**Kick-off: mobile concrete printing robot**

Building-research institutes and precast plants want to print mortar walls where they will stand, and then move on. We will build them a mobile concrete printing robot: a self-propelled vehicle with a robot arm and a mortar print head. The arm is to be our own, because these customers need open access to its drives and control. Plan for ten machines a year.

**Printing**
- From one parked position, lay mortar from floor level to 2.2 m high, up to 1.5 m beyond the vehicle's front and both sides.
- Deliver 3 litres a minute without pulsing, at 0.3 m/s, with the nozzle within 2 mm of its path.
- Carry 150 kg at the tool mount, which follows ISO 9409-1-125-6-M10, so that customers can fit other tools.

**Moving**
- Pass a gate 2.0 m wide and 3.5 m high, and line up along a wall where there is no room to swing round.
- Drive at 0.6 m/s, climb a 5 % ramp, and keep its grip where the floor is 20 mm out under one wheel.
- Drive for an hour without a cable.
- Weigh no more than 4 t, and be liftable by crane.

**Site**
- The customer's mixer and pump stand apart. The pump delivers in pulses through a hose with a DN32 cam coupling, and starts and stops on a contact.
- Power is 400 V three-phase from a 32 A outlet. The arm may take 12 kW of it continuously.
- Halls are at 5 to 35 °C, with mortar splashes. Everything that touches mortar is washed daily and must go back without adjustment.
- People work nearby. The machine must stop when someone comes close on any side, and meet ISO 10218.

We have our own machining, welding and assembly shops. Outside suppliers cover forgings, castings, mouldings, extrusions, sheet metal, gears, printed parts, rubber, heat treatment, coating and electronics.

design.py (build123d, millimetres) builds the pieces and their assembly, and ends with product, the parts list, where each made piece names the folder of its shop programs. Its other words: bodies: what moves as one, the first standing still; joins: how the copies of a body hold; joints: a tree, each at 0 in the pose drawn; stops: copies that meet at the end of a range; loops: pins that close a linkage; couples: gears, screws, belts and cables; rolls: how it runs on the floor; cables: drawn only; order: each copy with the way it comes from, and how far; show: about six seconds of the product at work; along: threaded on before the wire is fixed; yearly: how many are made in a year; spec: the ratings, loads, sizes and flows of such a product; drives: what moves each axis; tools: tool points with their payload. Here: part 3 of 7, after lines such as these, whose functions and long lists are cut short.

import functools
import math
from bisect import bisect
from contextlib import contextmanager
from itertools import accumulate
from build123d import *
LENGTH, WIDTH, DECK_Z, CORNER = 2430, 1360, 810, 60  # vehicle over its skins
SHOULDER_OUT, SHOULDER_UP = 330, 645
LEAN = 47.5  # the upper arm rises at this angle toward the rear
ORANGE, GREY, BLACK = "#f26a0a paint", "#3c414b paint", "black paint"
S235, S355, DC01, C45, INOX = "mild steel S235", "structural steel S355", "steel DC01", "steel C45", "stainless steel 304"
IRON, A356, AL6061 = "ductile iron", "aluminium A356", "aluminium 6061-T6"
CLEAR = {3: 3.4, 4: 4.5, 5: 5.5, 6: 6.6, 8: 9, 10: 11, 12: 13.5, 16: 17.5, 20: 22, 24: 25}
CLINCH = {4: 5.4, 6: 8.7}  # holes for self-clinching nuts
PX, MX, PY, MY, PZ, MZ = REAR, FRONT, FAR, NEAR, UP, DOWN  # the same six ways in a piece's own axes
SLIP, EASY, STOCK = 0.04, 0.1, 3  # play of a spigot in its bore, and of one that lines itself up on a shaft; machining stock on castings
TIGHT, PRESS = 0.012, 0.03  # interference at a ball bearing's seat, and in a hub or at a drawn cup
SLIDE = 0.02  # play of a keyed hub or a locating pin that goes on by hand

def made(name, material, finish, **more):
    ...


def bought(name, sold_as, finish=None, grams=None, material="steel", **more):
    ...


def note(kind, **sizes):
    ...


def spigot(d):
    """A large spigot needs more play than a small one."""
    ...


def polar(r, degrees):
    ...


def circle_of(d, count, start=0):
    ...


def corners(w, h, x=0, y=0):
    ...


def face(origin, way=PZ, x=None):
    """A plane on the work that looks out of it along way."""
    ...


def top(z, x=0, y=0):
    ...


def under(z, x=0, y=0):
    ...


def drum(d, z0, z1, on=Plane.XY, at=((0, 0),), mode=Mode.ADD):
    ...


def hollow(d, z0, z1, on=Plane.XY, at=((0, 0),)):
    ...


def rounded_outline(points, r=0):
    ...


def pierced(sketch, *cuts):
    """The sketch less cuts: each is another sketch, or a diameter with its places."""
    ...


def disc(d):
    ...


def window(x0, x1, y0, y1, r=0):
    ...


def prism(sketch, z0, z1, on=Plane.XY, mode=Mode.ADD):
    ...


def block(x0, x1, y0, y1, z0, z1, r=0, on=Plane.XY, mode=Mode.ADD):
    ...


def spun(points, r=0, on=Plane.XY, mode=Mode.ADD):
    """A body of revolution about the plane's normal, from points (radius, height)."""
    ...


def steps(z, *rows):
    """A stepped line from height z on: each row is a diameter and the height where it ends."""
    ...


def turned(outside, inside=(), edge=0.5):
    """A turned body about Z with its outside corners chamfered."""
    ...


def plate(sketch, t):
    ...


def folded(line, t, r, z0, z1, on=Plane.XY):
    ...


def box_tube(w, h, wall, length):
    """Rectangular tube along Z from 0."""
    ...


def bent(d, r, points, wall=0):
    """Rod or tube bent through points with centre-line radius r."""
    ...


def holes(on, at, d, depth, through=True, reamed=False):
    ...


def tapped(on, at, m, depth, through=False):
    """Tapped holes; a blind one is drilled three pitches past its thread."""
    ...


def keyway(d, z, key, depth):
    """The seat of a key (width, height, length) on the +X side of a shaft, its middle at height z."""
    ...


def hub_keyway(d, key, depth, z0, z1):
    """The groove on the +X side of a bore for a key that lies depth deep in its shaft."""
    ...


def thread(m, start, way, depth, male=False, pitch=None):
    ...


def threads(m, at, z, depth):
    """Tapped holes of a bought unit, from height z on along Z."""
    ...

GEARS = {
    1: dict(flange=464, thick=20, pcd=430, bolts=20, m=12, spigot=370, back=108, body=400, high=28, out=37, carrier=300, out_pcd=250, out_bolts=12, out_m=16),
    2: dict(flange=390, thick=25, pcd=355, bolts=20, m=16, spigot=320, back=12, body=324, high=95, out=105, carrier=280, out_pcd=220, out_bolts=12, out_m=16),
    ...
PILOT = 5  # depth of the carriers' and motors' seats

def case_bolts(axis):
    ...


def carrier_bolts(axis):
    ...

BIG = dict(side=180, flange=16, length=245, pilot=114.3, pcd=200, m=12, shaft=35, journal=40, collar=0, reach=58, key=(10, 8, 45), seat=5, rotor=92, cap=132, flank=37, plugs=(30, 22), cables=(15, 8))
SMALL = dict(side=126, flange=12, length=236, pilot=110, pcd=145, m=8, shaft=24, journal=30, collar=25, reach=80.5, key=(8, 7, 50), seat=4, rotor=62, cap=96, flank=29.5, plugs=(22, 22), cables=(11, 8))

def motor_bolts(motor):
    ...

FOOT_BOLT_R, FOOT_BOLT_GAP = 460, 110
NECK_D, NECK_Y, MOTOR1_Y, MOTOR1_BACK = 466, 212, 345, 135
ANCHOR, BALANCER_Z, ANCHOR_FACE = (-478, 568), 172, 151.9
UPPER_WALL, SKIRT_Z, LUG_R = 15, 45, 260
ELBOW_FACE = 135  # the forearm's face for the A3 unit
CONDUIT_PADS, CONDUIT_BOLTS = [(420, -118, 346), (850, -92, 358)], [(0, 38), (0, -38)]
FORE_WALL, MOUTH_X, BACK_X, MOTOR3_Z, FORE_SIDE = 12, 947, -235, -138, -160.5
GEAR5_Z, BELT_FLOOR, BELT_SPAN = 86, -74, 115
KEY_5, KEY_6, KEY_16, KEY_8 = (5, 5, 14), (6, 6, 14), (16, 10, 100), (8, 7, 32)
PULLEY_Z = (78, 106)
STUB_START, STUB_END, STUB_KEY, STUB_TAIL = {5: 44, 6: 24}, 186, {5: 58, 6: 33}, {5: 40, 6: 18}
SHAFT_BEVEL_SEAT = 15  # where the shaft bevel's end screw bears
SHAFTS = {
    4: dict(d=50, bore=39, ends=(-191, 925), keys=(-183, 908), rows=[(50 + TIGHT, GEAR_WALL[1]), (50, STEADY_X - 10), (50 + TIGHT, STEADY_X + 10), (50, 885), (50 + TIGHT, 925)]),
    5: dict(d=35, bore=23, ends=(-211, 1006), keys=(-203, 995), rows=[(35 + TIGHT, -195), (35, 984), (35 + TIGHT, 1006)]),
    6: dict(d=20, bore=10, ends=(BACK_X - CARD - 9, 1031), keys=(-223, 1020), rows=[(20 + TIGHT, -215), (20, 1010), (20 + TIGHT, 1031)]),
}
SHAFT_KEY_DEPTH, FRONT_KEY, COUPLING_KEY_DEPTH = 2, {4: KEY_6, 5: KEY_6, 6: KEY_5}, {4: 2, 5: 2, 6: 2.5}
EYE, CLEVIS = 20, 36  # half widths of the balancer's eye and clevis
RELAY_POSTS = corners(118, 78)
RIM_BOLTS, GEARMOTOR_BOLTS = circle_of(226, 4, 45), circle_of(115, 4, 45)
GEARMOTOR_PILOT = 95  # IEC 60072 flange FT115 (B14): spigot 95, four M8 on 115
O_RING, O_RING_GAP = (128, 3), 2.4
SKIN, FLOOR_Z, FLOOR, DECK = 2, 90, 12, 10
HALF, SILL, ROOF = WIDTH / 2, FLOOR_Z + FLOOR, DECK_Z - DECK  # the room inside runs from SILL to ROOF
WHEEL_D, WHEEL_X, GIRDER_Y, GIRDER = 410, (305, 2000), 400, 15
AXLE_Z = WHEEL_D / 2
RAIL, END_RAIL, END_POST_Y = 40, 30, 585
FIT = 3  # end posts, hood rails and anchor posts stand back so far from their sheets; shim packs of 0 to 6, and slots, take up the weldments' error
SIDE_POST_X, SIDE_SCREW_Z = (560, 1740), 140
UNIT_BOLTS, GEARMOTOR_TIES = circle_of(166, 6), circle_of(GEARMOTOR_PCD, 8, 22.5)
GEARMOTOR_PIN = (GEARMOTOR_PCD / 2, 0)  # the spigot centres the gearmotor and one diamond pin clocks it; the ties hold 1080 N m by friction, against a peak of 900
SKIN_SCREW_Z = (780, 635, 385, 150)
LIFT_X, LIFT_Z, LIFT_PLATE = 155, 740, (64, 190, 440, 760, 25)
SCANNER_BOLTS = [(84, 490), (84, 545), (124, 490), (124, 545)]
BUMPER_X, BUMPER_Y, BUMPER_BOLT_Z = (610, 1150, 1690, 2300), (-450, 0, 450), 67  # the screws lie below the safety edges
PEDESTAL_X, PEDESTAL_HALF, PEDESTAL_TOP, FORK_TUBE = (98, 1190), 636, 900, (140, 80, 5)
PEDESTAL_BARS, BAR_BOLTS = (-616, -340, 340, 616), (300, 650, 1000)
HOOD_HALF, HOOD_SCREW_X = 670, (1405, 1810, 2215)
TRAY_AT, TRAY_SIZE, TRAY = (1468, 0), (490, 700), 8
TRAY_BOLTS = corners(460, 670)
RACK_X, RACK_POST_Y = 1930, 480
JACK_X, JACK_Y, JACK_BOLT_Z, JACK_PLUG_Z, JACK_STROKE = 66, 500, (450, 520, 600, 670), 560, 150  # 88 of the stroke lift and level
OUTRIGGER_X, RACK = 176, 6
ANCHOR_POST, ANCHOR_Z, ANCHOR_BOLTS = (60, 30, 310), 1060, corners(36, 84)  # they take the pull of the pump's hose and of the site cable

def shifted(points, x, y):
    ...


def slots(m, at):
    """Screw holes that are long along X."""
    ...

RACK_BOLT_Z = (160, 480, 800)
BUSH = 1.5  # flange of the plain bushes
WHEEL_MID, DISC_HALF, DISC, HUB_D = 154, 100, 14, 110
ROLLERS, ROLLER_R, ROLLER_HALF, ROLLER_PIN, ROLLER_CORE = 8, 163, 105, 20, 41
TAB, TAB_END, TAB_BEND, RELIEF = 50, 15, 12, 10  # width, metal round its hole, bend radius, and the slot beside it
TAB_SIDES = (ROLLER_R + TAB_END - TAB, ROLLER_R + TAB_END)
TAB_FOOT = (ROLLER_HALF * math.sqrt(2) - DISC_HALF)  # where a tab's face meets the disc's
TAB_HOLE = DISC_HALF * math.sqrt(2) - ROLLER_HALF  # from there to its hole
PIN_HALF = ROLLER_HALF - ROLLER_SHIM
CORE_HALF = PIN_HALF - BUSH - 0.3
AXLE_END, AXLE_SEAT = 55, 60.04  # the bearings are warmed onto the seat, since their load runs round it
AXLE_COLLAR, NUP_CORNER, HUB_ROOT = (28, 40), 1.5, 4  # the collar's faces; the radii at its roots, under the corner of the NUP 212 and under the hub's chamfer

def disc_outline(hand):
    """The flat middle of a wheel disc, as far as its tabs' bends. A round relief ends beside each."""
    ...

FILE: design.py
def wheel_disc(hand):
    """Its tabs rise toward the middle of the wheel."""
    root, reach = TAB_FOOT - TAB_BEND * math.tan(math.pi / 8), TAB_HOLE + TAB_END
    line = [(hand * (root - 4), DISC), (hand * TAB_FOOT, DISC), (hand * (TAB_FOOT + reach * math.sqrt(0.5)), DISC + reach * math.sqrt(0.5))]
    seat = face((ROLLER_R, hand * ROLLER_HALF * math.sqrt(0.5), DISC + DISC_HALF - ROLLER_HALF * math.sqrt(0.5)), (0, -hand, 1), PX)
    with BuildPart() as tab:
        folded(line[::-hand], DISC, TAB_BEND, *TAB_SIDES, face((0, 0, 0), PX, PY))
        prism(pierced(window(-TAB, TAB, *sorted((0, hand * TAB))), window(TAB_END - TAB, TAB_END, *sorted((-hand * TAB, hand * TAB_END)), TAB_END)), -DISC - 1, 1, seat, Mode.SUBTRACT)
    with BuildPart() as wheel:
        prism(disc_outline(hand), 0, DISC)
        with PolarLocations(0, ROLLERS):
            add(tab.part)
        for k in range(ROLLERS):
            holes(Plane(Rot(0, 0, 360 * k / ROLLERS) * seat.location), [(0, 0)], 12.5, DISC)
    return wheel.part


@made("Left wheel disc", S355, GREY)
def make_left_wheel_disc():
    return wheel_disc(1)


@made("Right wheel disc", S355, GREY)
def make_right_wheel_disc():
    return wheel_disc(-1)


@made("Roller core", S355, "bright steel")
def make_roller_core():
    with BuildPart() as core:
        turned(steps(-CORE_HALF, (ROLLER_CORE, CORE_HALF)), steps(-CORE_HALF, (ROLLER_PIN + 3, 22 - CORE_HALF), (ROLLER_PIN + 1, CORE_HALF - 22), (ROLLER_PIN + 3, CORE_HALF)))
    return core.part


TYRE_HALF, TYRE_END = 100, 28.3


@made("Roller tyre", "rubber", "black rubber")
def make_roller_tyre():
    """Polyurethane rubber (AU) of 95 Shore A, cured onto its core. A front wheel's 10 kN press it in by 3 of its 21.5; the tabs then clear the floor by 4."""
    with BuildPart() as tyre:
        with BuildSketch(Plane.XZ):
            with BuildLine():
                ThreePointArc((TYRE_END, -TYRE_HALF), (AXLE_Z - ROLLER_R, 0), (TYRE_END, TYRE_HALF))
                Polyline((TYRE_END, TYRE_HALF), (ROLLER_CORE / 2, TYRE_HALF), (ROLLER_CORE / 2, -TYRE_HALF), (TYRE_END, -TYRE_HALF))
            make_face()
        revolve(axis=Axis.Z)
    return tyre.part


@made("Roller pin", C45, "zinc steel")
def make_roller_pin():
    """Screwed tight between two tabs, so that the roller stays free and lifts out sideways."""
    with BuildPart() as pin:
        turned(steps(-PIN_HALF, (ROLLER_PIN - SLIP, PIN_HALF)), edge=0.4)
        for end in (top(PIN_HALF), under(-PIN_HALF)):
            tapped(end, [(0, 0)], 12, 19)
    return pin.part


# ============================================================ vehicle: skins, doors and bumper
ARCH_R, ARCH_Z, ARCH_STRIP, GAP = 218, 228, 5, 3
ARCH_BOLTS = [(-206, 120), (0, ARCH_Z + 204), (206, 120)]
HANDLE_SPAN, HANDLE_Z = 88, 372
DOORS = [(630, 948, 208, 677), (1068, 1690, 166, 672)]
LOCK_IN, LOCK_Z = 42, (446, 416)
HATCH, HATCH_Z = (504, 480), 445
HATCH_BOLTS = corners(476, 452, 0, HATCH_Z) + [(238, HATCH_Z), (-238, HATCH_Z), (0, HATCH_Z + 226), (0, HATCH_Z - 226)]
PANEL = (1118, 1586, 203, 447)
PANEL_BOLTS = corners(PANEL[1] - PANEL[0] - 18, PANEL[3] - PANEL[2] - 18, (PANEL[0] + PANEL[1]) / 2, (PANEL[2] + PANEL[3]) / 2)
DEVICE_HOLE = 22.5
SELECTORS, BLUE_KNOB, KEY_SWITCH = [(1175 + 65 * k, 408) for k in range(4)], (1440, 408), (1530, 408)
LAMP, PANEL_STOP, RESET, SOCKETS = (1262, 315), (1385, 315), (1452, 315), [(1155 + 55 * k, 248) for k in range(7)]
SIDE_STOP, MODE_KNOB, SIDE_PLUG = (1978, 597), (1870, 597), (384, 745)
PLUG_Z, SKIN_PLUGS, DOOR_PLUGS, END_PLUGS = 550, [350], ([777], [1204, 1630]), [-367, 367]  # the row of grey plugs round the vehicle
ISOLATOR_AT = (LENGTH - 1100, 690)  # in the far skin
HOOK_X, HOOK_Z = (724, 837), 273
SIDE_WAY = (LENGTH - 1700, LENGTH - 605, 600)  # in the far skin: with the bumper rail off, the battery slides out here
SIDE_BOLTS = [(x, z) for x in (SIDE_WAY[0] - 10, SIDE_WAY[1] + 10) for z in (130, 370, SIDE_WAY[2] + 10)] + [(SIDE_WAY[0] + 365 * k, SIDE_WAY[2] + 10) for k in (1, 2)]


def arch(r, x=0, z0=60):
    return window(x - r, x + r, z0, ARCH_Z) + disc(2 * r).moved(Pos(x, ARCH_Z)) - window(x - r - 1, x + r + 1, z0 - 300, z0)


def at_plug_height(row):
    return [(x, PLUG_Z) for x in row]


def side_skin(wheels, *cuts):
    """As it stands on the near side; the scanner is at its +X end."""
    seam = END_POST_Y + 0.5
    line = [(0, -seam), (0, CORNER - HALF), (CORNER, -HALF), (LENGTH - CORNER, -HALF), (LENGTH, CORNER - HALF), (LENGTH, -seam)]
    wall = face((0, -HALF, 0), MY, PX)
    with BuildPart() as skin:
        folded(line, SKIN, 4, SILL, DECK_Z)
        for cut in (*[arch(ARCH_R, x) for x in wheels], *cuts):
            prism(cut, -SKIN - 1, 1, wall, Mode.SUBTRACT)
        prism(slots(5, [(-END_POST_Y - 12, z) for z in SKIN_SCREW_Z]), -1, LENGTH + 1, face((0, 0, 0), PX, PY), Mode.SUBTRACT)
        hollow(CLEAR[20] + 2 * FIT, -SKIN, 0, wall, [(LIFT_X, LIFT_Z - 8), (LENGTH - LIFT_X, LIFT_Z - 8)])
        hollow(CLEAR[6] + 2 * FIT, -SKIN, 0, wall, [(LENGTH - x, z) for x, z in SCANNER_BOLTS])
        hollow(14, -SKIN, 0, wall, [SCANNER_WAY])
        prism(slots(5, [(x if wheels == WHEEL_X else LENGTH - x, SIDE_SCREW_Z) for x in SIDE_POST_X]), -SKIN, 0, wall, Mode.SUBTRACT)
    return skin.part


SCANNER_WAY = (LENGTH - 150, 415)


@made("Near skin", DC01, GREY)
def make_near_skin():
    return side_skin(WHEEL_X, *[window(x0 - GAP, x1 + GAP, z0 - GAP, z1 + GAP, 2) for x0, x1, z0, z1 in DOORS], *[disc(DEVICE_HOLE).moved(Pos(p)) for p in (SIDE_STOP, MODE_KNOB)],
                     *[disc(20).moved(Pos(p)) for p in (SIDE_PLUG, *at_plug_height(SKIN_PLUGS))])


@made("Far skin", DC01, GREY)
def make_far_skin():
    return side_skin([LENGTH - x for x in WHEEL_X], window(*SIDE_WAY[:2], 60, SIDE_WAY[2], 12), disc(DEVICE_HOLE).moved(Pos(ISOLATOR_AT)), *[disc(CLINCH[4]).moved(Pos(p)) for p in SIDE_BOLTS])


def side_hatch_outline():
    return window(SIDE_WAY[0] - 20, SIDE_WAY[1] + 20, SILL + 4, SIDE_WAY[2] + 20, 4)  # a bead of sealant closes its foot to the bumper rail


@made("Side hatch", DC01, GREY)
def make_side_hatch():
    with BuildPart() as hatch:
        plate(pierced(side_hatch_outline(), (CLEAR[4], SIDE_BOLTS)), SKIN)
    return hatch.part


@made("Side gasket", "foam", "black rubber")
def make_side_gasket():
    with BuildPart() as gasket:
        plate(pierced(side_hatch_outline(), window(*SIDE_WAY[:2], 60, SIDE_WAY[2], 12), (CLEAR[4], SIDE_BOLTS)), HATCH_FOAM)
    return gasket.part


@made("End skin", DC01, GREY)
def make_end_skin():
    with BuildPart() as skin:
        plate(pierced(window(0.5 - END_POST_Y, END_POST_Y - 0.5, SILL, DECK_Z), slots(5, [(s * (END_POST_Y - 12), z) for s in (1, -1) for z in SKIN_SCREW_Z]),
                      window(-220, 220, HATCH_Z - 208, HATCH_Z + 208, 12), (CLINCH[4], HATCH_BOLTS), (20, at_plug_height(END_PLUGS))), SKIN)
    return skin.part


@made("Hatch", DC01, GREY)
def make_hatch():
    with BuildPart() as hatch:
        plate(pierced(rounded_outline(corners(*HATCH, 0, HATCH_Z), 4), (CLEAR[4], HATCH_BOLTS)), 1.5)
    return hatch.part


@made("Arch strip", S235, GREY)
def make_arch_strip():
    """With its cover and the bumper rail off, a wheel comes out through it."""
    with BuildPart() as strip:
        plate(pierced(arch(ARCH_R + 14, z0=SILL + 4), (WHEEL_D + 10, [(0, AXLE_Z)])), ARCH_STRIP)
        tapped(top(ARCH_STRIP), ARCH_BOLTS, 5, ARCH_STRIP, through=True)
    return strip.part


@made("Wheel cover", DC01, GREY)
def make_wheel_cover():
    with BuildPart() as cover:
        plate(pierced(arch(ARCH_R - GAP, z0=SILL + 4), (CLEAR[5], ARCH_BOLTS), (CLEAR[4], [(HANDLE_SPAN / 2, HANDLE_Z), (-HANDLE_SPAN / 2, HANDLE_Z)])), SKIN)
    return cover.part


def door_outline(k):
    return pierced(window(*DOORS[k], 2), (DEVICE_HOLE, [(DOORS[k][1] - LOCK_IN, LOCK_Z[k])]), (20, at_plug_height(DOOR_PLUGS[k])))


@made("Battery door", DC01, GREY)
def make_battery_door():
    with BuildPart() as door:
        plate(door_outline(0), SKIN)
    return door.part


@made("Panel door", DC01, GREY)
def make_panel_door():
    with BuildPart() as door:
        plate(pierced(door_outline(1), window(PANEL[0] + 18, PANEL[1] - 18, PANEL[2] + 18, PANEL[3] - 18, 6), (CLINCH[4], PANEL_BOLTS)), SKIN)
    return door.part


@made("Control panel", DC01, "#15151c paint")
def make_control_panel():
    with BuildPart() as panel:
        plate(pierced(window(*PANEL, 4), (CLEAR[4], PANEL_BOLTS), (DEVICE_HOLE, [*SELECTORS, BLUE_KNOB, KEY_SWITCH, LAMP, PANEL_STOP, RESET, *SOCKETS])), SKIN)
    return panel.part


REBATE, DOOR_FOAM, DOOR_GAP = 12, 6, 4  # each door shuts on closed-cell EPDM, squeezed by a third, in a rebate that is seal-welded behind the skin


def door_ring(k, outside, inside, t):
    """A flat frame between two distances outward from a door's edge."""
    x0, x1, z0, z1 = DOORS[k]
    with BuildPart() as frame:
        plate(pierced(*[window(x0 - more, x1 + more, z0 - more, z1 + more, 2) for more in (outside, inside)]), t)
    return frame.part


@made("Battery door spacer", S235, GREY)
def make_battery_door_spacer():
    return door_ring(0, GAP + REBATE, GAP, DOOR_GAP)


@made("Battery door rebate", DC01, GREY)
def make_battery_door_rebate():
    return door_ring(0, GAP + REBATE, -REBATE, SKIN)


@made("Battery door gasket", "foam", "black rubber")
def make_battery_door_gasket():
    return door_ring(0, GAP - 1, 1 - REBATE, DOOR_FOAM)


@made("Panel door spacer", S235, GREY)
def make_panel_door_spacer():
    return door_ring(1, GAP + REBATE, GAP, DOOR_GAP)


@made("Panel door rebate", DC01, GREY)
def make_panel_door_rebate():
    return door_ring(1, GAP + REBATE, -REBATE, SKIN)


@made("Panel door gasket", "foam", "black rubber")
def make_panel_door_gasket():
    return door_ring(1, GAP - 1, 1 - REBATE, DOOR_FOAM)


@made("Hook backing", S235, GREY)
def make_hook_backing():
    """Behind the door's hooks"""
    with BuildPart() as backing:
        plate(window(HOOK_X[0] - 30, HOOK_X[1] + 30, HOOK_Z - 30, HOOK_Z + 30, 4), 5)
    return backing.part


@made("Door hook", S355, BLACK)
def make_door_hook():
    with BuildPart() as hook:
        bent(8, 12, [(0, 0, 0), (0, 0, 52), (0, 112, 58)])
    return hook.part


SCANNER_PAST, SCANNER_Z, SCANNER_WING = 15, 446, 4  # each eye stands on its corner's diagonal, so far beyond both faces, and sees along both; its underside
SCANNER_OUT = (CORNER / 2 + SCANNER_PAST) * math.sqrt(2) - SCANNER_WING  # from the wing
SCANNER_FEET = corners(60, 60)


@made("Scanner wing", S235, GREY)
def make_scanner_wing():
    """Screwed to the lifting plate, it reaches round onto the corner. X along the skin from its end, Y up, Z out from it."""
    with BuildPart() as wing:
        folded([(0, CORNER), (-CORNER, 0), (-160, 0)], SCANNER_WING, 6, SCANNER_Z - 8, SCANNER_Z + 144, face((0, 0, 0), PY, PX))
        prism(slots(6, [(-a, b) for a, b in SCANNER_BOLTS]), 0, SCANNER_WING, mode=Mode.SUBTRACT)
    return wing.part


@made("Scanner bracket", S235, GREY)
def make_scanner_bracket():
    """X along the corner from its middle, Y up, Z out from the wing. Its back lies in the scanner's blind quarter."""
    out, z = SCANNER_OUT, SCANNER_Z
    flat = face((0, 0, 0), MY, PX)
    with BuildPart() as bracket:
        folded([(out + 66, z - 3), (0, z - 3), (0, z + 140), (out + 66, z + 140)][::-1], 3, 3, -66, 66, face((0, 0, 0), MX, PZ))
        prism(window(-38, 38, -1, out) + (disc(130).moved(Pos(0, out)) - window(-70, 70, -50, 12)), -z - 150, -z + 10, flat, Mode.INTERSECT)
        hollow(CLEAR[5], -z - 1, -z + 4, flat, shifted(SCANNER_FEET, 0, out))
    return bracket.part


BUMPER, BUMPER_Z = (30, 50, 3), 55


def bumper_rail(length, bolts):
    w, h, wall = BUMPER
    with BuildPart() as rail:
        box_tube(w, h, wall, length)
        at = [(z, BUMPER_BOLT_Z - BUMPER_Z - h / 2) for z in bolts]
        holes(face((w / 2, 0, 0), PX, MZ), [(-z, y) for z, y in at], 11, wall + 2)
        holes(face((wall - w / 2 + 2, 0, 0), PX, MZ), [(-z, y) for z, y in at], CLEAR[6], wall + 2)
    return rail.part


@made("Near bumper rail", S235, BLACK)
def make_near_bumper_rail():
    return bumper_rail(LENGTH, [LENGTH - x for x in BUMPER_X])


@made("Far bumper rail", S235, BLACK)
def make_far_bumper_rail():
    return bumper_rail(LENGTH, BUMPER_X)


@made("End bumper rail", S235, BLACK)
def make_end_bumper_rail():
    return bumper_rail(WIDTH + 30, [HALF + 15 + y for y in BUMPER_Y])


# ============================================================ pedestal
PAD, FOOT_PLATE = 20, 40
FOOT_R, PAD_BOLTS = (398, 566), [(536, -100), (536, 0), (536, 100)]


@made("Fork tube", S355, ORANGE)
def make_fork_tube():
    with BuildPart() as tube:
        box_tube(*FORK_TUBE, 2 * PEDESTAL_HALF)
    return tube.part


@made("Pedestal bar", S355, ORANGE)
def make_pedestal_bar():
    start = PEDESTAL_X[0] + FORK_TUBE[0]
    length = PEDESTAL_X[1] - FORK_TUBE[0] - start
    with BuildPart() as bar:
        note("sawn", section={"type": "rect", "w": 40, "h": FORK_TUBE[1], "r": 0}, length=length)
        block(-20, 20, -FORK_TUBE[1] / 2, FORK_TUBE[1] / 2, 0, length)
        tapped(face((0, -FORK_TUBE[1] / 2, 0), MY, PZ), [(x - start, 0) for x in BAR_BOLTS], 16, 32)
    return bar.part


@made("Pedestal top", S355, ORANGE)
def make_pedestal_top():
    with BuildPart() as slab:
        plate(window(*PEDESTAL_X, -PEDESTAL_HALF, PEDESTAL_HALF, 2), PEDESTAL_TOP - DECK_Z - FORK_TUBE[1])
    return slab.part


def foot_outline(more):
    r0, r1 = FOOT_R[0] - more, FOOT_R[1] + more
    return rounded_outline([(r0, -110 - more), (r0 + 50, -140 - more), (r1 - 26, -140 - more), (r1, -118 - more), (r1, 118 + more), (r1 - 26, 140 + more), (r0 + 50, 140 + more), (r0, 110 + more)], 6)


@made("Pedestal pad", S355, ORANGE)
def make_pedestal_pad():
    with BuildPart() as pad:
        plate(foot_outline(10), PAD)
        tapped(top(PAD), PAD_BOLTS, 16, PAD, through=True)
    return pad.part


@made("Foot plate", S355, BLACK)
def make_foot_plate():
    with BuildPart() as foot:
        plate(foot_outline(0), FOOT_PLATE)
        holes(top(FOOT_PLATE), PAD_BOLTS, CLEAR[16], FOOT_PLATE)
        tapped(top(FOOT_PLATE), [(FOOT_BOLT_R, FOOT_BOLT_GAP / 2), (FOOT_BOLT_R, -FOOT_BOLT_GAP / 2)], 24, FOOT_PLATE, through=True)
    return foot.part


# ============================================================ hood: X along the vehicle, Y up, Z toward the near side
HOOD = [(1248, DECK_Z), (1248, 950), (1314, 988), (1551, 988), (1658, 1749), (1751, 1848), (2117, 1848), (2356, 1810), (2356, DECK_Z)]
HOOD_IN = HOOD_HALF - SKIN
FACE_WAY = (Vector(HOOD[4]) - Vector(HOOD[3])).normalized()
HOOD_FACE = Plane(Vector(HOOD[3]), x_dir=PZ, z_dir=(-FACE_WAY.Y, FACE_WAY.X, 0))  # x toward the near side, y up the slope
PLUG_AT, PLUG_BOLTS, HOOD_GLANDS = (165, 96), corners(130, 32), [(-95, 150), (-165, 128)]
PLUG_WAY = (112, 35)  # holes and panel cut-out of a bulkhead housing of size 24B
PENDANT_AT = (-560, 1600)  # the pendant's socket, in the back beside the cradle
TOWER_X = 1990
HOLDER_BOLTS, STRAP_AT, HOOKS_AT = corners(60, 50, 1780, 1600), (1810, 1405), (2088, 2209)
FAN_AT, VENT_AT, FAN_SIDE, VENT_SIDE = [(-330, 1705), (330, 1705)], [(-130, 1030), (130, 1030)], 124, 220  # filtered air is blown in above and leaves by the hatch
FAN_BOLTS, VENT_BOLTS = corners(FAN_SIDE - 19, FAN_SIDE - 19), corners(VENT_SIDE - 19, VENT_SIDE - 19)
INLET_AT, INLET_WAY, SWITCH_AT = (-560, ANCHOR_Z), 46, (-550, 1400)  # the inlet's leads pass beside its post
HOSE_X = (1750, 2290)  # the mortar hose stays outside, on the far side
HOOD_WAY = (880, 700, 0, 1250)  # in the back, to reach the controller
HOOD_WAY_BOLTS = [(x, z) for x in (-450, 450) for z in (890, 1130, 1370, 1610)] + [(x, z) for x in (-150, 150) for z in (890, 1610)]
HOOD_HANDLES = [(-300, 1400), (300, 1400)]


def hood_side(*cuts):
    with BuildPart() as side:
        plate(pierced(rounded_outline(HOOD), slots(6, [(x, DECK_Z + RAIL / 2) for x in HOOD_SCREW_X]), *cuts), SKIN)
    return side.part


@made("Near hood side", DC01, ORANGE)
def make_near_hood_side():
    return hood_side((CLINCH[4], HOLDER_BOLTS))


@made("Far hood side", DC01, ORANGE)
def make_far_hood_side():
    return hood_side((CLINCH[6], shifted(CONDUIT_BOLTS, HOSE_X[0], ANCHOR_Z)), (CLEAR[8] + 2 * FIT, shifted(ANCHOR_BOLTS, HOSE_X[1], ANCHOR_Z)))


@made("Hood front", DC01, ORANGE)
def make_hood_front():
    with BuildPart() as front:
        folded(HOOD[:5][::-1], SKIN, 3, -HOOD_IN, HOOD_IN)
        prism(rounded_outline(corners(*PLUG_WAY, *PLUG_AT), 2), -SKIN - 1, 1, HOOD_FACE, Mode.SUBTRACT)
        hollow(32.5, -SKIN - 1, 1, HOOD_FACE, HOOD_GLANDS)
        hollow(CLINCH[4], -SKIN - 1, 1, HOOD_FACE, shifted(PLUG_BOLTS, *PLUG_AT))
    return front.part


@made("Hood roof", DC01, ORANGE)
def make_hood_roof():
    start = Vector(HOOD[4]) + (Vector(HOOD[5]) - Vector(HOOD[4])).normalized() * 1.3
    with BuildPart() as roof:
        folded([tuple(start)[:2], *HOOD[5:8]][::-1], SKIN, 3, -HOOD_IN, HOOD_IN)
        hollow(DEVICE_HOLE, -SKIN - 1, 1, face((TOWER_X, HOOD[5][1], 0), PY))
    return roof.part


@made("Hood back", DC01, ORANGE)
def make_hood_back():
    """X across, Y up"""
    with BuildPart() as back:
        plate(pierced(window(-HOOD_IN, HOOD_IN, DECK_Z, HOOD[7][1] - 2.1), (FAN_SIDE - 10, FAN_AT), (CLEAR[4], [p for at in FAN_AT for p in shifted(FAN_BOLTS, *at)]), (DEVICE_HOLE, [SWITCH_AT]), (25.5, [PENDANT_AT]),
                      (CLEAR[8] + 2 * FIT, shifted(ANCHOR_BOLTS, *INLET_AT)), (28, shifted([INLET_AT], INLET_WAY, 0)), rounded_outline(corners(*HOOD_WAY), 12), (CLINCH[4], HOOD_WAY_BOLTS)), SKIN)
    return back.part


def hood_hatch_outline():
    return rounded_outline(corners(HOOD_WAY[0] + 40, HOOD_WAY[1] + 40, *HOOD_WAY[2:]), 4)


@made("Hood hatch", DC01, ORANGE)
def make_hood_hatch():
    """It carries the two outlet filters"""
    handles = [(x + s * HANDLE_SPAN / 2, y) for x, y in HOOD_HANDLES for s in (1, -1)]
    with BuildPart() as hatch:
        plate(pierced(hood_hatch_outline(), (VENT_SIDE - 10, VENT_AT), (CLINCH[4], [p for at in VENT_AT for p in shifted(VENT_BOLTS, *at)]), (CLEAR[4], HOOD_WAY_BOLTS + handles)), SKIN)
    return hatch.part


HATCH_FOAM, HATCH_GAP = 3, 2  # closed-cell EPDM, squeezed by a third


@made("Hatch gasket", "foam", "black rubber")
def make_hatch_gasket():
    with BuildPart() as gasket:
        plate(pierced(hood_hatch_outline(), rounded_outline(corners(*HOOD_WAY), 12), (CLEAR[4], HOOD_WAY_BOLTS)), HATCH_FOAM)
    return gasket.part


@made("Pendant bracket", DC01, "#2b2d31 paint")
def make_pendant_bracket():
    """Z out from the hood's side."""
    with BuildPart() as bracket:
        folded([(1702, -92), (1702, 0), (1858, 0), (1858, -92)][::-1], SKIN, 3, 1538, 1656, face((0, 0, 0), PY, PX))
        hollow(CLEAR[4], 0, SKIN, at=HOLDER_BOLTS)
    return bracket.part


CRADLE_LINE = [(1712, 168), (1752, 136), (1690, 94), (1520, 94), (1436, 126), (1446, 196)]  # height and distance from the hood


@made("Pendant cradle", DC01, "#2b2d31 paint")
def make_pendant_cradle():
    with BuildPart() as cradle:
        folded(CRADLE_LINE, SKIN, 3, 1696, 1864, face((0, 0, 0), PX, PY))
        block(1722, 1838, 1546, 1664, 80, 100, 8, mode=Mode.SUBTRACT)
        (y0, z0), (y1, z1) = CRADLE_LINE[-2:]  # the lip is forked for the pendant's cable
        block(1750, 1810, -48, 48, -5, 5, 8, face((0, y1, z1), (0, z1 - z0, y0 - y1), PX), Mode.SUBTRACT)
    return cradle.part


@made("Cable loop", S235, BLACK)
def make_cable_loop():
    with BuildPart() as loop:
        bent(6, 10, [(1762, 1538, 3), (1762, 1400, 3), (1776, 1268, 3), (1776, 1268, 104), (1776, 1318, 104), (1848, 1318, 104), (1848, 1268, 104), (1848, 1268, 3), (1858, 1400, 3), (1858, 1538, 3)])
    return loop.part


@made("Loop strap", DC01, "#2b2d31 paint")
def make_loop_strap():
    with BuildPart() as strap:
        plate(window(-54, 54, -11, 11, 4), SKIN)
    return strap.part


@made("Hook stem", S235, ORANGE)
def make_hook_stem():
    with BuildPart() as stem:
        note("sawn", section={"type": "rect", "w": 10, "h": 6, "r": 0}, length=138)
        block(-5, 5, -3, 3, 0, 138)
    return stem.part


@made("Cable hook", S355, ORANGE)
def make_cable_hook():
    with BuildPart() as hook:
        bent(8, 14, [(0, 0, 0), (0, 0, 12), (0, -18, 40), (0, 6, 66), (0, 44, 72)])
    return hook.part


# ============================================================ mounting plates of the electrics
# Units on feet: size, and places on the tray (vehicle) or the rack (hood).
UNITS = {
    "Wheel drive": ((86, 150, 70), [(-180 + 120 * k, -30) for k in range(4)]),
    "Charger": ((250, 150, 90), [(-80, 252)]),
    "Converter": ((110, 130, 50), [(150, 240)]),
    "Vehicle computer": ((200, 70, 110), [(-100, 102)]),
    "Battery contactor": ((130, 60, 90), [(130, 102)]),
    "Safety controller": ((190, 110, 90), [(-125, -230)]),
    "Inertial unit": ((50, 40, 26), [(170, -230)]),
    "Supply module": ((130, 380, 250), [(-350, 560)]),
    "Arm drive": ((130, 380, 250), [(-190, 560), (-30, 560)]),
    "Arm computer": ((260, 300, 170), [(250, 590)]),
    "Inverter": ((90, 170, 150), [(330, 220)]),
    "Power supply": ((110, 130, 130), [(160, 220)]),
    "Mains contactor": ((220, 130, 120), [(-260, 200)]),
    "Fuse block": ((110, 90, 70), [(0, 220)]),
}
ON_RACK = list(UNITS)[7:]
RELAY_BOARD_AT = (60, -230)


def unit_bolts(name):
    (w, d, _), places = UNITS[name]
    return [(x, y + s * (d / 2 + 9)) for x, y in places for s in (1, -1)]


@made("Tray", AL6061, "aluminium")
def make_tray():
    with BuildPart() as tray:
        plate(pierced(rounded_outline(corners(*TRAY_SIZE), 10), (CLEAR[8], TRAY_BOLTS)), TRAY)
        tapped(top(TRAY), [p for name in UNITS if name not in ON_RACK for p in unit_bolts(name)], 5, TRAY, through=True)
        tapped(top(TRAY), shifted(RELAY_POSTS, *RELAY_BOARD_AT), 3, TRAY, through=True)
    return tray.part


@made("Rack plate", S235, "zinc steel")
def make_rack_plate():
    with BuildPart() as rack:
        plate(pierced(window(-RACK_POST_Y - 20, RACK_POST_Y + 20, 90, 850, 10), (CLEAR[6], [(s * RACK_POST_Y, z) for s in (1, -1) for z in RACK_BOLT_Z])), RACK)
        tapped(top(RACK), [p for name in ON_RACK for p in unit_bolts(name)], 5, RACK, through=True)
    return rack.part


# ============================================================ bought: standard parts
HEADS = {3: (5.5, 2.5), 4: (7, 3), 5: (8.5, 4), 6: (10, 5), 8: (13, 6), 10: (16, 8), 12: (18, 10), 16: (24, 14), 20: (30, 17)}  # ISO 4762: head and key
BUTTONS = {4: (7.6, 2.2, 2.5), 5: (9.5, 2.75, 3), 6: (10.5, 3.3, 4)}  # ISO 7380
HEXAGONS = {8: (13, 5.3), 16: (24, 10), 24: (36, 15)}  # ISO 4017


def hexagon(across):
    return rounded_outline(circle_of(across / math.cos(math.pi / 6), 6))


@functools.cache
def cap_screw(m, length):
    @bought(f"Screw M{m}x{length}", f"ISO4762 M{m}x{length}")
    def make():
        with BuildPart() as screw:
            turned(steps(-length, (m, 0), (HEADS[m][0], m)), edge=0.07 * m)
            prism(hexagon(HEADS[m][1]), 0.45 * m, m, mode=Mode.SUBTRACT)
        return screw.part

    return make


@functools.cache
def button_screw(m, length):
    @bought(f"Button screw M{m}x{length}", f"ISO7380 M{m}x{length}")
    def make():
        d, high, key = BUTTONS[m]
        with BuildPart() as screw:
            spun([(0, -length), (m / 2, -length), (m / 2, 0), (d / 2, 0), (d / 2, 0.15 * high), (0.4 * d, 0.62 * high), (0.24 * d, high), (0, high)])
            prism(hexagon(key), 0.4 * high, high, mode=Mode.SUBTRACT)
        return screw.part

    return make


@functools.cache
def hex_bolt(m, length):
    @bought(f"Bolt M{m}x{length}", f"ISO4017 M{m}x{length}", "blackened steel")
    def make():
        with BuildPart() as bolt:
            drum(m, -length, 0)
            prism(hexagon(HEXAGONS[m][0]), 0, HEXAGONS[m][1])
        return bolt.part

    return make


@functools.cache
def ring(name, sold_as, d, outside, high, finish=None, material="steel", flange=0):
    """Washers, bushes, seals and needle bearings."""

    @bought(name, sold_as, finish, material=material)
    def make():
        with BuildPart() as part:
            turned(steps(0, *([(outside, high - BUSH), (flange, high)] if flange else [(outside, high)])), steps(0, (d, high)), 0.4 * (high > 5))
        return part.part

    return make


@functools.cache
def nut(name, sold_as, m, pitch, across, high):
    listed = {} if sold_as.startswith("ISO") else {"threads": [thread(m, (0, 0, 0), PZ, high, pitch=pitch)], "finish": "zinc steel"}

    @bought(name, sold_as, **listed)
    def make():
        with BuildPart() as part:
            prism(hexagon(across), 0, high)
            hollow(m, 0, high)
        return part.part

    return make


@functools.cache
def clinch_nut(m):
    @bought(f"Clinch nut M{m}", f"CLINCH M{m}")
    def make():
        with BuildPart() as part:
            turned(steps(-0.9, (CLINCH[m], 0), {4: (7.9, 2), 6: (11, 4)}[m]), steps(-0.9, (m, {4: 2, 6: 4}[m])), 0)
        return part.part

    return make


@bought("Set screw", "ISO4026 M5x6")
def make_set_screw():
    with BuildPart() as screw:
        spun([(0, -6), (1.9, -6), (2.5, -5.4), (2.5, 0), (0, 0)])
        prism(hexagon(2.5), -2.3, 0, mode=Mode.SUBTRACT)
    return screw.part


@bought("O-ring", "ORING {}x{}".format(*O_RING))
def make_o_ring():
    with BuildPart() as seal:
        Torus(sum(O_RING) / 2, O_RING[1] / 2)
    return seal.part


@functools.cache
def circlip(d, root, thick):
    @bought(f"Circlip {d}", f"external circlip DIN 471, {d} x {thick}", "blackened steel", material="spring steel", flexible=True)
    def make():
        with BuildPart() as clip:
            prism(pierced(disc(root + 0.16 * d + 2), (root, [(0, 0)]), window(0, d, -2, 2)), 0, thick)
        return clip.part

    return make


@bought("Shaft circlip 20", "shaft circlip DIN 471 20 x 1.2, groove 19 x 1.3", "blackened spring steel", 1.3, "spring steel")
def make_shaft_circlip():
    with BuildPart() as clip:
        with BuildSketch():
            with Locations((0, 0.5)):
                Circle(11.6)
            with Locations((0, -12)):
                Rectangle(11.6, 12)  # lugs
            Circle(13.5, mode=Mode.INTERSECT)
            Circle(9.5, mode=Mode.SUBTRACT)
            with Locations((0, -12)):
                Rectangle(3.6, 12, mode=Mode.SUBTRACT)
            with Locations((-3.8, -10.9), (3.8, -10.9)):
                Circle(1, mode=Mode.SUBTRACT)
        extrude(amount=1.2)
    return clip.part


def bore_circlip(d, root, inside, gap, thick):
    @bought(f"Bore circlip {d}", f"internal circlip DIN 472, {d} x {thick}", "blackened steel", material="spring steel", flexible=True)
    def make():
        with BuildPart() as clip:
            prism(pierced(disc(root), (inside, [(0, 0)]), window(0, d, -gap / 2, gap / 2)), 0, thick)
        return clip.part

    return make


make_bore_circlip, make_thrust_circlip = bore_circlip(32, 33.7, 27.5, 8, 1.2), bore_circlip(55, 58, 48, 14, 2)


@functools.cache
def key(size):
    @bought("Key {}x{}x{}".format(*size), "parallel key DIN 6885 A, {} x {} x {}".format(*size), "bright steel")
    def make():
        with BuildPart() as part:
            with BuildSketch():
                SlotOverall(size[2], size[0])
            extrude(amount=size[1])
        return part.part

    return make


@functools.cache
def bearing(size, d, outside, wide):
    """Inner and outer ring."""
    sold_as = f"BEARING {size}" if size in (6003, 6004) else f"deep groove ball bearing {size}-2RS, {d} x {outside} x {wide}"
    corner = 0.4
    if size == "NUP212":
        sold_as, corner = f"cylindrical roller bearing NUP 212 C3, {d} x {outside} x {wide}, greased, with Nilos rings", NUP_CORNER
    race, ball = d / 2 + 0.16 * (outside - d), 0 if size in (6003, 6004) else 0.1 * (outside - d)
    track = [(race, 0), (race, 0.3 * wide), (race + ball, 0.4 * wide), (race + ball, 0.6 * wide), (race, 0.7 * wide), (race, wide)] if ball else [(race, 0), (race, wide)]

    @bought(f"Bearing {size} inner ring", sold_as, "bright steel")
    def inner():
        with BuildPart() as part:
            spun([(d / 2, corner), (d / 2 + corner, 0), *track, (d / 2 + corner, wide), (d / 2, wide - corner)])
        return part.part

    @bought(f"Bearing {size} outer ring", sold_as, "bright steel")
    def outer():
        with BuildPart() as part:
            spun([(outside / 2 - 0.4, 0), (outside / 2, 0.4), (outside / 2, wide - 0.4), (outside / 2 - 0.4, wide), *[(r + 0.03, z) for r, z in track[::-1]]])
        return part.part

    return inner, outer


def dowel(name, d):
    @bought(name, f"ISO2338 {d}x24")
    def make():
        with BuildPart() as pin:
            turned(steps(0, (d, 24)), edge=0.1 * d)
        return pin.part

    return make


make_dowel, make_plate_dowel, make_hopper_dowel = dowel("Dowel", 10), dowel("Plate dowel", 8), dowel("Hopper dowel", 6)


@bought("Diamond pin", "diamond locating pin 8 x 24, hardened, relieved over 12", "bright steel")
def make_diamond_pin():
    """Its round half is pressed in. The other bears only on two lands along Y, so the hole may lie off along X."""
    d, long, land, waist = 8, 24, 2, 6
    flank = [(land / 2, -d / 2), (waist / 2, 0), (land / 2, d / 2), (d, d / 2), (d, -d / 2)]
    with BuildPart() as pin:
        turned(steps(0, (d, long / 2), (d - SLIDE, long)), edge=0.1 * d)
        for s in (1, -1):
            prism(rounded_outline([(s * x, y) for x, y in flank]), long / 2, long, mode=Mode.SUBTRACT)
    return pin.part


@bought("Oil plug", "screw plug M12 with collar, hexagon socket and sealing ring", "zinc steel", 14, threads=[thread(12, (0, 0, 0), MZ, 12, True)])
def make_oil_plug():
    with BuildPart() as plug:
        turned(steps(-12, (12, 0), (17, 4.5)))
        prism(hexagon(6), -2.5, 4.5, mode=Mode.SUBTRACT)
    return plug.part


@functools.cache
def buffer(name, d, high, m, finish, kind="rubber buffer"):
    @bought(name, f"{kind} {d} x {high} with stud M{m}", finish, material="rubber", threads=[thread(m, (0, 0, 0), MZ, 1.5 * m, True)])
    def make():
        with BuildPart() as part:
            turned(steps(-1.5 * m, (m, 0), (d, high)), edge=1)
        return part.part

    return make

# ============================================================ bought: motors and gear units
def servo(name, motor, sold_as, grams):
    """A housed servo motor: its parts by name."""
    side, length, shaft = motor["side"], motor["length"], motor["shaft"]
    room, journal, collar = side - 34, motor["journal"], motor["collar"]
    z = lambda share: -round(share * length)
    eight = lambda across, cut: rounded_outline([(a * x, b * y) for a, b, flip in ((1, 1, 1), (-1, 1, -1), (-1, -1, 1), (1, -1, -1)) for x, y in [(across / 2, cut), (cut, across / 2)][::flip]])
    parts = {}

    def part(what, share, finish, **more):
        return lambda function: parts.setdefault(what, bought(f"{name} {what}", sold_as, finish, round(share * grams), **more)(function))

    @part("housing", 0.27, BLACK, material="aluminium")
    def housing():
        with BuildPart() as case:
            block(-side / 2, side / 2, -side / 2, side / 2, -motor["flange"], 0, 0.08 * side)
            drum(spigot(motor["pilot"]), 0, 4)
            prism(eight(side - 4, motor["flank"]), z(0.68), -motor["flange"])
            prism(eight(motor["cap"], 0.27 * motor["cap"]), z(0.95), z(0.68))
            drum(0.24 * motor["cap"], -length, z(0.95))
            drum(8, z(0.95) - 3, z(0.95), at=circle_of(0.9 * motor["cap"], 4, 45))  # heads of the end cover's screws
            hollow(room, z(0.6), z(0.12))
            hollow(motor["cap"] - 16, z(0.93), z(0.69))
            hollow(shaft + 2, z(0.69), 4)
            if collar:
                hollow(journal + 1, z(0.12), 4)
            for at in (z(0.12), z(0.6) - 14):
                hollow(journal + 27, at, at + 14)
            hollow(CLEAR[motor["m"]], -motor["flange"], 0, at=motor_bolts(motor))
        return case.part

    @part("stator", 0.34, "copper", material="electrical steel and copper")
    def stator():
        with BuildPart() as winding:
            turned(steps(z(0.58), (room - 14, z(0.52)), (room, z(0.2)), (room - 14, z(0.14))), steps(z(0.58), (motor["rotor"] + 2, z(0.14))), 0)
        return winding.part

    @part("rotor", 0.255, "bright steel", threads=[thread(6, (0, 0, motor["reach"]), MZ, 16)] if collar else [])
    def rotor():
        with BuildPart() as shaft_:
            turned(steps(z(0.91), (shaft, z(0.6) - 14), (journal - 0.06, z(0.6) + 0.1), (journal + 8, z(0.52)), (motor["rotor"], z(0.2)), (journal + 8, z(0.12) - 0.1), (journal - 0.06, collar or z(0.12) + 13), (shaft, motor["reach"])))
            if collar:
                hollow(6, motor["reach"] - 16, motor["reach"])
            w, h, long = motor["key"]
            with BuildSketch(face((shaft / 2 - motor["seat"], 0, motor["reach"] - 3 - long / 2), PX, PZ)):
                SlotOverall(long, w)
            extrude(amount=h)
        return shaft_.part

    def ball_bearing(at):
        with BuildPart() as race:
            drum(journal + 27, at, at + 14)
            hollow(journal, at, at + 14)
        return race.part

    part("front bearing", 0.01, "bright steel")(lambda: ball_bearing(z(0.12)))
    part("rear bearing", 0.01, "bright steel")(lambda: ball_bearing(z(0.6) - 14))

    @part("brake", 0.09, "blackened steel")
    def brake():
        with BuildPart() as coil:
            turned(steps(z(0.83), (motor["cap"] - 24, z(0.8)), (motor["cap"] - 16, z(0.69))), steps(z(0.83), (shaft + 1, z(0.69))))
        return coil.part

    @part("resolver", 0.01, "aluminium")
    def resolver():
        with BuildPart() as sensor:
            turned(steps(z(0.93), (motor["cap"] - 16, z(0.915)), (shaft + 28, z(0.85))), steps(z(0.93), (shaft + 1, z(0.85))))
        return sensor.part

    @part("plugs", 0.01, "nickel", material="zinc")
    def plugs():
        with BuildPart() as pair:
            foot = motor["cap"] / 2
            block(foot, foot + 6, -0.25 * motor["cap"], 0.25 * motor["cap"], z(0.92), z(0.92) + 32, 1)
            for d, (x, y, at) in zip(motor["plugs"], motor_plugs(motor)):
                drum(d, foot + 6, x, face((0, 0, 0), PX, PY), [(y, at)])
        return pair.part

    return parts


def motor_plugs(motor):
    """The mouths of the power and resolver plugs, which look along +X."""
    return [(motor["cap"] / 2 + 30, s * 0.135 * motor["cap"], 16 - round(0.92 * motor["length"])) for s in (1, -1)]


# Both are wound for 5000 rpm, 1.3 N m an ampere: 375 V at 4800 rpm. A2's peak takes 66 N m and 51 A, the wrist's 18 N m and 14 A. Top speed and rated torque are not asked at once.
MAIN_SERVO = servo("Main motor", BIG, "AC servo motor 400 V 5.5 kW, 26 N m, 55 A peak, 5000 rpm at most, with 24 V spring brake and resolver", 21000)
WRIST_SERVO = servo("Wrist motor", SMALL, "AC servo motor 400 V 2 kW, 7.6 N m, 14 A peak, 5000 rpm at most, with shaft seal, 24 V spring brake and resolver", 7000)
RATIO = {1: 220, 2: 250, 3: 220, 4: 160, 5: 160, 6: 120}
# The input gear of each unit: the case's back wall, its place off the axis, its steps from its outer end on, its bore or shaft, the unit's mass and the carrier's share of it.
COUPLER = MOTOR3_Z + 8 - ELBOW_FACE
INPUTS = {
    1: dict(wall=55, at=(-MOTOR1_BACK, 0), start=-125, rows=[(50, -100), (60, -92), (50, -70), (36, -58)], socket=-74, grams=88000, share=0.5),
    2: dict(wall=40, at=(0, 0), start=-4, rows=[(50, 8), (60, 16), (50, 50), (36, 80)], socket=47, grams=64000, share=0.5),
    3: dict(wall=30, at=(0, 0), start=COUPLER, rows=[(50, COUPLER + 56), (28, -62), (40, -52), (52, -44), (40, 20)], socket=COUPLER + 51, grams=40000, share=0.55),
    4: dict(wall=42, at=(0, 0), start=-60, rows=[(70, -44), (80, -34), (70, -12)], socket=-22, grams=14000, share=0.48),
    5: dict(wall=0, at=(0, 0), start=-62, rows=[(14 - SLIDE, -46), (20, -30), (28, -22), (20, 17.5)], socket=None, grams=7000, share=0.7),
    6: dict(wall=24, at=(0, 0), start=-37, rows=[(14 - SLIDE, -17), (20, -13), (28, -9), (20, 10)], socket=None, grams=5000, share=0.42),
}
THROUGH = {1: 90, 4: 44}  # hollow units


def reducer(axis):
    """Case, carrier and input gear of a cycloidal unit with its own main bearings and seal."""
    g, inp = GEARS[axis], INPUTS[axis]
    sold_as = f"cycloidal reducer size {g['flange']}, {RATIO[axis]}:1, with main bearings, lip seal and oil" + ", hollow" * (axis in THROUGH)
    floor, lip, deep = inp["wall"] - g["back"], g["high"] - 6, round(1.8 * g["out_m"])
    core, gear_seat = g["spigot"] - 36, top(0, *inp["at"])
    gear_room = lambda: spun([(0, inp["start"] - 1), *[(r + 0.04, z + 0.05 * math.copysign(1, z - middle)) for r, z in steps(inp["start"], *inp["rows"])], (0, inp["rows"][-1][1] + 0.05)], on=gear_seat, mode=Mode.SUBTRACT)
    collar = max(range(len(inp["rows"])), key=lambda k: inp["rows"][k][0])
    middle = inp["rows"][collar][1] - 1

    @bought(f"A{axis} reducer case", sold_as, BLACK if axis == 1 else ORANGE, round((1 - inp["share"]) * inp["grams"]), threads=threads(BIG["m"], motor_bolts(BIG), -g["back"], 24) if axis == 2 else [])
    def case():
        with BuildPart() as part:
            back = [(g["spigot"] - 14, -10)] * (g["back"] > 34)
            turned(steps(-g["back"], *back, (spigot(g["spigot"]), 0), (g["flange"], g["thick"]), (g["body"], g["high"])), edge=0.8)
            if axis == 5:
                drum(g["body"] - 4, g["high"], g["high"] + 3)
                hollow(18, g["high"], g["high"] + 3, at=carrier_bolts(axis))
                hollow(g["carrier"] + 0.06, -g["back"], g["high"] + 0.1)
                hollow(g["carrier"] + 14, 6 - g["back"], lip)
            else:
                hollow(g["carrier"] + 12, max(floor, 3), lip)
                if floor < 3:
                    hollow(core + 1, floor, 3)
                hollow(spigot(g["carrier"]) + 0.06, lip, g["high"])
                gear_room()
            hollow(CLEAR[g["m"]], 0, g["thick"], at=case_bolts(axis))
            if axis in THROUGH:
                hollow(THROUGH[axis], -g["back"], floor)
            if axis == 2:
                hollow(BIG["pilot"], -g["back"], PILOT - g["back"])
                hollow(50, -g["back"], 0)
                hollow(BIG["m"], -g["back"], 24 - g["back"], at=motor_bolts(BIG))
                drum(16, -g["back"] - 8, -g["back"], at=circle_of(280, 16, 11.25))  # heads of the motor flange's screws
            if axis == 6:
                hollow(32, -g["back"], -16)
        return part.part

    @bought(f"A{axis} reducer carrier", sold_as, "bright steel", round(inp["share"] * inp["grams"]), threads=[] if axis == 5 else threads(g["out_m"], carrier_bolts(axis), g["out"] - deep, deep))
    def carrier():
        with BuildPart() as part:
            if axis == 5:
                turned(steps(g["out"] - 4, (64 - SLIP, g["out"]), (g["carrier"], 6.05 - g["back"]), (g["carrier"] + 13, lip - 0.05), (g["carrier"], g["high"])))
                hollow(CLEAR[g["out_m"]], g["out"], 2, at=carrier_bolts(axis))
                hollow(18, 2, g["high"], at=carrier_bolts(axis))
            else:
                turned(steps(floor + 0.05, *[(core, 3.05)] * (floor < 3), (g["carrier"] + 11, lip - 0.05), (spigot(g["carrier"]), g["out"])))
                hollow(g["out_m"], g["out"] - deep, g["out"], at=carrier_bolts(axis))
            if axis in THROUGH:
                hollow(THROUGH[axis], floor, g["out"])
            gear_room()
        return part.part

    @bought(f"A{axis} reducer input", sold_as, "bright steel")
    def gear():
        with BuildPart() as part:
            turned(steps(inp["start"], *inp["rows"]))
            if axis <= 3:
                hollow(BIG["shaft"], inp["start"], inp["socket"])
                hub_keyway(BIG["shaft"], BIG["key"], BIG["seat"], inp["start"], inp["socket"])
            elif axis == 4:
                hollow(SHAFTS[4]["d"], inp["start"], inp["socket"])
                hollow(THROUGH[4], inp["start"], 0)
                hub_keyway(SHAFTS[4]["d"], KEY_6, SHAFT_KEY_DEPTH, inp["start"], inp["socket"])
            else:
                keyway(14, inp["rows"][0][1] - 8, (KEY_5[0] - PRESS, *KEY_5[1:]), 3)
        return part.part

    return case, carrier, gear


REDUCERS = {axis: reducer(axis) for axis in GEARS}
LARGE_BEVELS, SMALL_BEVELS = "spiral bevel gearbox set, module 2.5, 24:24, lapped pair", "spiral bevel gearbox set, module 2, 18:18, lapped pair"
BEVEL_SCREWS = {}


def bevel(name, sold_as, pitch_r, wide, hub, end, d, start, key_size, depth, screw_z, passage=0):
    """A mitre gear about Z with its apex at the origin, greased for life. Its teeth are drawn as their pitch cone"""
    screw = face((-hub / 2, 0, screw_z or 0), MX)
    BEVEL_SCREWS[name] = screw.offset(6 - (hub - d) / 2).location

    @bought(name, sold_as, "blackened steel", threads=[thread(5, screw.origin, PX, (hub - d) / 2)] if screw_z else [])
    def make():
        toe = pitch_r - wide
        with BuildPart() as gear:
            spun([(0, toe), (toe - 0.5, toe), (pitch_r - 0.5, pitch_r), (pitch_r - 2, pitch_r + 3), (hub / 2, pitch_r + 3), (hub / 2, end), (0, end)])
            hollow(d, start, end)
            if passage:
                hollow(passage, 0, start)
            hub_keyway(d, key_size, depth, end - 22 if end > 50 else max(start, end - 18), end)
            if screw_z:
                hollow(5, -hub / 2, 1, screw)
            else:
                hollow(CLEAR[5], 0, start)
                hollow(10, 0, SHAFT_BEVEL_SEAT)
        return gear.part

    return make


make_tube_bevel = bevel("Tube bevel", LARGE_BEVELS, 30, 7, 52, 68, 35, STUB_START[5], KEY_6, SHAFT_KEY_DEPTH, 58, passage=33)
make_bend_bevel = bevel("Bend bevel", LARGE_BEVELS, 30, 7, 28, 40, 14, 22, KEY_5, 3, 36.5)
make_shaft_bevel = bevel("Shaft bevel", SMALL_BEVELS, 18, 6, 32, 42, 20, STUB_START[6], KEY_6, SHAFT_KEY_DEPTH, None)
make_small_bevel = bevel("Small bevel", SMALL_BEVELS, 18, 6, 28, 40, 14, 19, KEY_5, 3, 24.5)
PULLEY_TEETH, BELT_PITCH, BELT_WIDE, BELT_Z = 36, 5, 15, 96
PULLEY_R = PULLEY_TEETH * BELT_PITCH / (2 * math.pi)


@bought("Pulley", "timing pulley HTD 5M, 36 teeth, 15 mm belt, bore 15, keyway", "aluminium", 140, "aluminium 6061")
def make_pulley():
    rim = PULLEY_R - 0.57
    with BuildPart() as pulley:
        turned(steps(PULLEY_Z[0], (32, 86), (62, 87.5), (2 * rim, 104.5), (62, PULLEY_Z[1])), steps(PULLEY_Z[0], (15, PULLEY_Z[1])), 0)
        with BuildSketch(top(87.5)):
            with PolarLocations(rim, PULLEY_TEETH):
                Rectangle(4.4, 3.7)
        extrude(amount=17, mode=Mode.SUBTRACT)
        hub_keyway(15, KEY_5, 3, *PULLEY_Z)
    return pulley.part


@bought("Tensioner", "eccentric belt tensioner, roller 24 x 18 on needles, eccentric 3, bore 5.5", "bright steel", 70)
def make_tensioner():
    """Turned about its screw, it presses up to 6 into the belt's back. It is drawn slack and as one solid"""
    with BuildPart() as roller:
        drum(14, -BELT_FLOOR, BELT_Z - 9)
        drum(24, BELT_Z - 9, BELT_Z + 9, at=[(0, 3)])
        hollow(CLEAR[5], -BELT_FLOOR, BELT_Z + 9)
    return roller.part


@bought("Belt", "timing belt round-tooth 5 mm, 15 wide, endless, 410 long, 82 teeth", "black rubber", 21, "rubber", flexible=True)
def make_belt():
    def along(s, out):
        half = BELT_SPAN + math.pi * PULLEY_R
        flip, s = (1, s) if s < half else (-1, s - half)
        turn = max(s - BELT_SPAN, 0) / PULLEY_R
        return BELT_SPAN / 2 + flip * (min(s, BELT_SPAN) - BELT_SPAN / 2 + (PULLEY_R + out) * math.sin(turn)), flip * (PULLEY_R + out) * math.cos(turn)

    count = round(2 * BELT_SPAN / BELT_PITCH) + PULLEY_TEETH
    teeth = [along((k + 0.5) * BELT_PITCH + u, out) for k in range(count) for u, out in ((-1.7, -0.52), (-1, -2.4), (1, -2.4), (1.7, -0.52))]
    with BuildPart() as belt:
        with BuildSketch() as back:
            with Locations((BELT_SPAN / 2, 0)):
                SlotCenterToCenter(BELT_SPAN, 2 * PULLEY_R + 2.4)
        prism(pierced(back.sketch, rounded_outline(teeth)), -BELT_WIDE / 2, BELT_WIDE / 2)
    return belt.part


# The balancer gives A2 up to 5400 N m, which leaves its motor 4700 N m at most, with or without payload.
BALANCER = "hydropneumatic balancer, 16 kN rising to 22 kN, stroke 324, with nitrogen accumulator and bushed eyes"
LUG_AT = Vector(SHOULDER_OUT, SHOULDER_UP) + Vector(polar(LUG_R, 270 - LEAN))
BALANCER_SPAN = (LUG_AT - Vector(ANCHOR)).length


@bought("Balancer cylinder", BALANCER, BLACK, 23000)
def make_balancer_cylinder():
    along = face((0, 0, 0), PX, PY)
    with BuildPart() as cylinder:
        drum(72, -EYE, EYE)
        block(0, 56, -28, 28, -EYE, EYE)
        spun([(0, 52), (44, 52), (55, 62), (55, 440), (0, 440)], 0, along)
        drum(74, 70, 330, along, [(86, 0)])
        drum(26, 115, 132, face((300, 0, 0), PY))
        hollow(35, -EYE, EYE)
        hollow(80, 57, 418, along)
        hollow(36, 418, 441, along)
    return cylinder.part


@bought("Balancer rod", BALANCER, "chrome", 5800)
def make_balancer_rod():
    along = face((0, 0, 0), PX, PY)
    with BuildPart() as rod:
        drum(79.94, 133, 170, along)
        drum(35.94, 170, BALANCER_SPAN - 90, along)
        block(BALANCER_SPAN - 98, BALANCER_SPAN, -24, 24, -CLEVIS, CLEVIS)
        drum(60, -CLEVIS, CLEVIS, at=[(BALANCER_SPAN, 0)])
        block(BALANCER_SPAN - 80, BALANCER_SPAN + 40, -40, 40, -20.2, 20.2, mode=Mode.SUBTRACT)
        hollow(35, -CLEVIS, CLEVIS, at=[(BALANCER_SPAN, 0)])
    return rod.part


WHEEL_MOTOR = "right-angle servo gearmotor 48 V 2.5 kW, 120 A peak, with encoder and spring brake; planetary 10:1 and hypoid gearbox 5:1, size 180, hollow output 55"
WHEEL_MOTOR_Z, WHEEL_PLUG = -80, (400, 0, -146)  # the motor's axis, which stands upright along X, and the mouth of its plug


@bought("Wheel gearmotor", WHEEL_MOTOR, BLACK, 42000, threads=threads(8, GEARMOTOR_TIES, -18, 18))
def make_wheel_gearmotor():
    upright = face((0, 0, WHEEL_MOTOR_Z), PX, PY)
    with BuildPart() as motor:
        block(-90, 90, -90, 90, 2 * WHEEL_MOTOR_Z, 0, 24)  # hypoid stage
        drum(110 - SLIP, 0, 3)
        drum(124, 90, 170, upright)  # planetary stage
        block(-65, 65, -65, 65, 170, 372, 14, upright)  # motor and brake
        drum(96, 372, 430, upright)  # encoder
        drum(40, WHEEL_PLUG[2], WHEEL_MOTOR_Z, at=[WHEEL_PLUG[:2]])
        hollow(80.06, -120, 3)
        hollow(94, -100.05, -19.95)
        hollow(8, -18, 0, at=GEARMOTOR_TIES)
        hollow(8.02, -13, 0, at=[GEARMOTOR_PIN])
    return motor.part


@bought("Wheel gearmotor output", WHEEL_MOTOR, "bright steel", 1600)
def make_wheel_gearmotor_output():
    with BuildPart() as output:
        turned(steps(-119, (80, -100), (93, -20), (80, -2)))
        hollow(AXLE_END, -112, -2)
        hub_keyway(AXLE_END - SLIP, KEY_16, 6, -112, -2)
    return output.part


JACK = "electric cylinder with motor 48 V 500 W and self-locking screw, 30 kN, stroke 150, with driver and limit switches"
RAM_END, RAM_TOP, JACK_FOOT = 80, 470, 18  # the ram's ends above the floor when it is drawn in; the foot's height


@bought("Jack", JACK, BLACK, 11000, threads=[thread(16, (0, GIRDER_Y - JACK_Y, z), PY, 26) for z in JACK_BOLT_Z])
def make_jack():
    """Takes the vehicle off its rollers and its rocking axle while the arm works"""
    flange = face((0, GIRDER_Y - JACK_Y, 0), MY, PX)
    with BuildPart() as jack:
        block(-45, 45, -45, 45, RAM_TOP, 725, 8)
        block(-24, 24, GIRDER_Y - JACK_Y, -40, 430, 690)
        drum(70, RAM_TOP - JACK_STROKE - 40, RAM_TOP)
        hollow(50.06, 0, RAM_TOP)
        hollow(60.06, RAM_TOP - JACK_STROKE - 15, RAM_TOP)
        hollow(16, -26, 0, flange, [(0, z) for z in JACK_BOLT_Z])
    return jack.part


@bought("Jack ram", JACK, "chrome", 3000, threads=[thread(20, (0, 0, RAM_END), PZ, 34)])
def make_jack_ram():
    with BuildPart() as ram:
        turned(steps(RAM_END, (50, RAM_TOP - 15), (60, RAM_TOP)))
        hollow(20, RAM_END, RAM_END + 34)
    return ram.part


@bought("Jack foot", "swivel foot 100, stud M20 x 30, 40 kN", "zinc steel", threads=[thread(20, (0, 0, 0), PZ, 30, True)])
def make_jack_foot():
    with BuildPart() as foot:
        spun([(0, -JACK_FOOT), (50, -JACK_FOOT), (50, -11), (22, 0), (10, 0), (10, 30), (0, 30)])
    return foot.part


SCREW_MOTOR = "AC motor 400 V 0.75 kW with inline gearbox 10:1, 140 rpm, flange B14 FT115, hollow output 24"


@bought("Screw gearmotor", SCREW_MOTOR, "#3f4c52 paint", 14000, "aluminium", threads=threads(8, GEARMOTOR_BOLTS, 0, 18))
def make_screw_gearmotor():
    with BuildPart() as motor:
        spun([(0, -4), (GEARMOTOR_PILOT / 2, -4), (GEARMOTOR_PILOT / 2, 0), (82, 0), (82, 24), (78, 28), (78, 100), (68, 104), (68, 236), (83, 236), (83, 262), (81, 264), (81, 280), (72, 292), (0, 292)])
        with BuildSketch(top(100)):
            with PolarLocations(72, 32):
                Rectangle(14, 4)
        extrude(amount=136)
        block(-128, -60, -42, 42, 128, 216, 8)  # terminal box
        block(60, 84, -26, 26, 150, 206, 3)  # rating plate
        for a in range(30, 390, 90):  # heads of the screws of the gearbox and of the fan's cowl
            for high in (12, 249):
                drum(8, 80, 85.5, face((0, 0, high), (*polar(1, a), 0), PZ))
        for d in (50, 74, 98, 122):  # the cowl's grille
            prism(pierced(disc(d), (d - 12, [(0, 0)]), window(-70, 70, -4, 4), window(-4, 4, -70, 70)), 286, 292, mode=Mode.SUBTRACT)
        hollow(44.06, -4, 60)
        hollow(56, 14.95, 45.05)
        hollow(8, 0, 18, at=GEARMOTOR_BOLTS)
    return motor.part


@bought("Screw gearmotor output", SCREW_MOTOR, "bright steel", 650)
def make_screw_gearmotor_output():
    with BuildPart() as output:
        turned(steps(-4, (44, 15), (55, 45), (44, 59)))
        hollow(24, -4, 46)
        hub_keyway(24, KEY_8, 4, -4, 46)
    return output.part
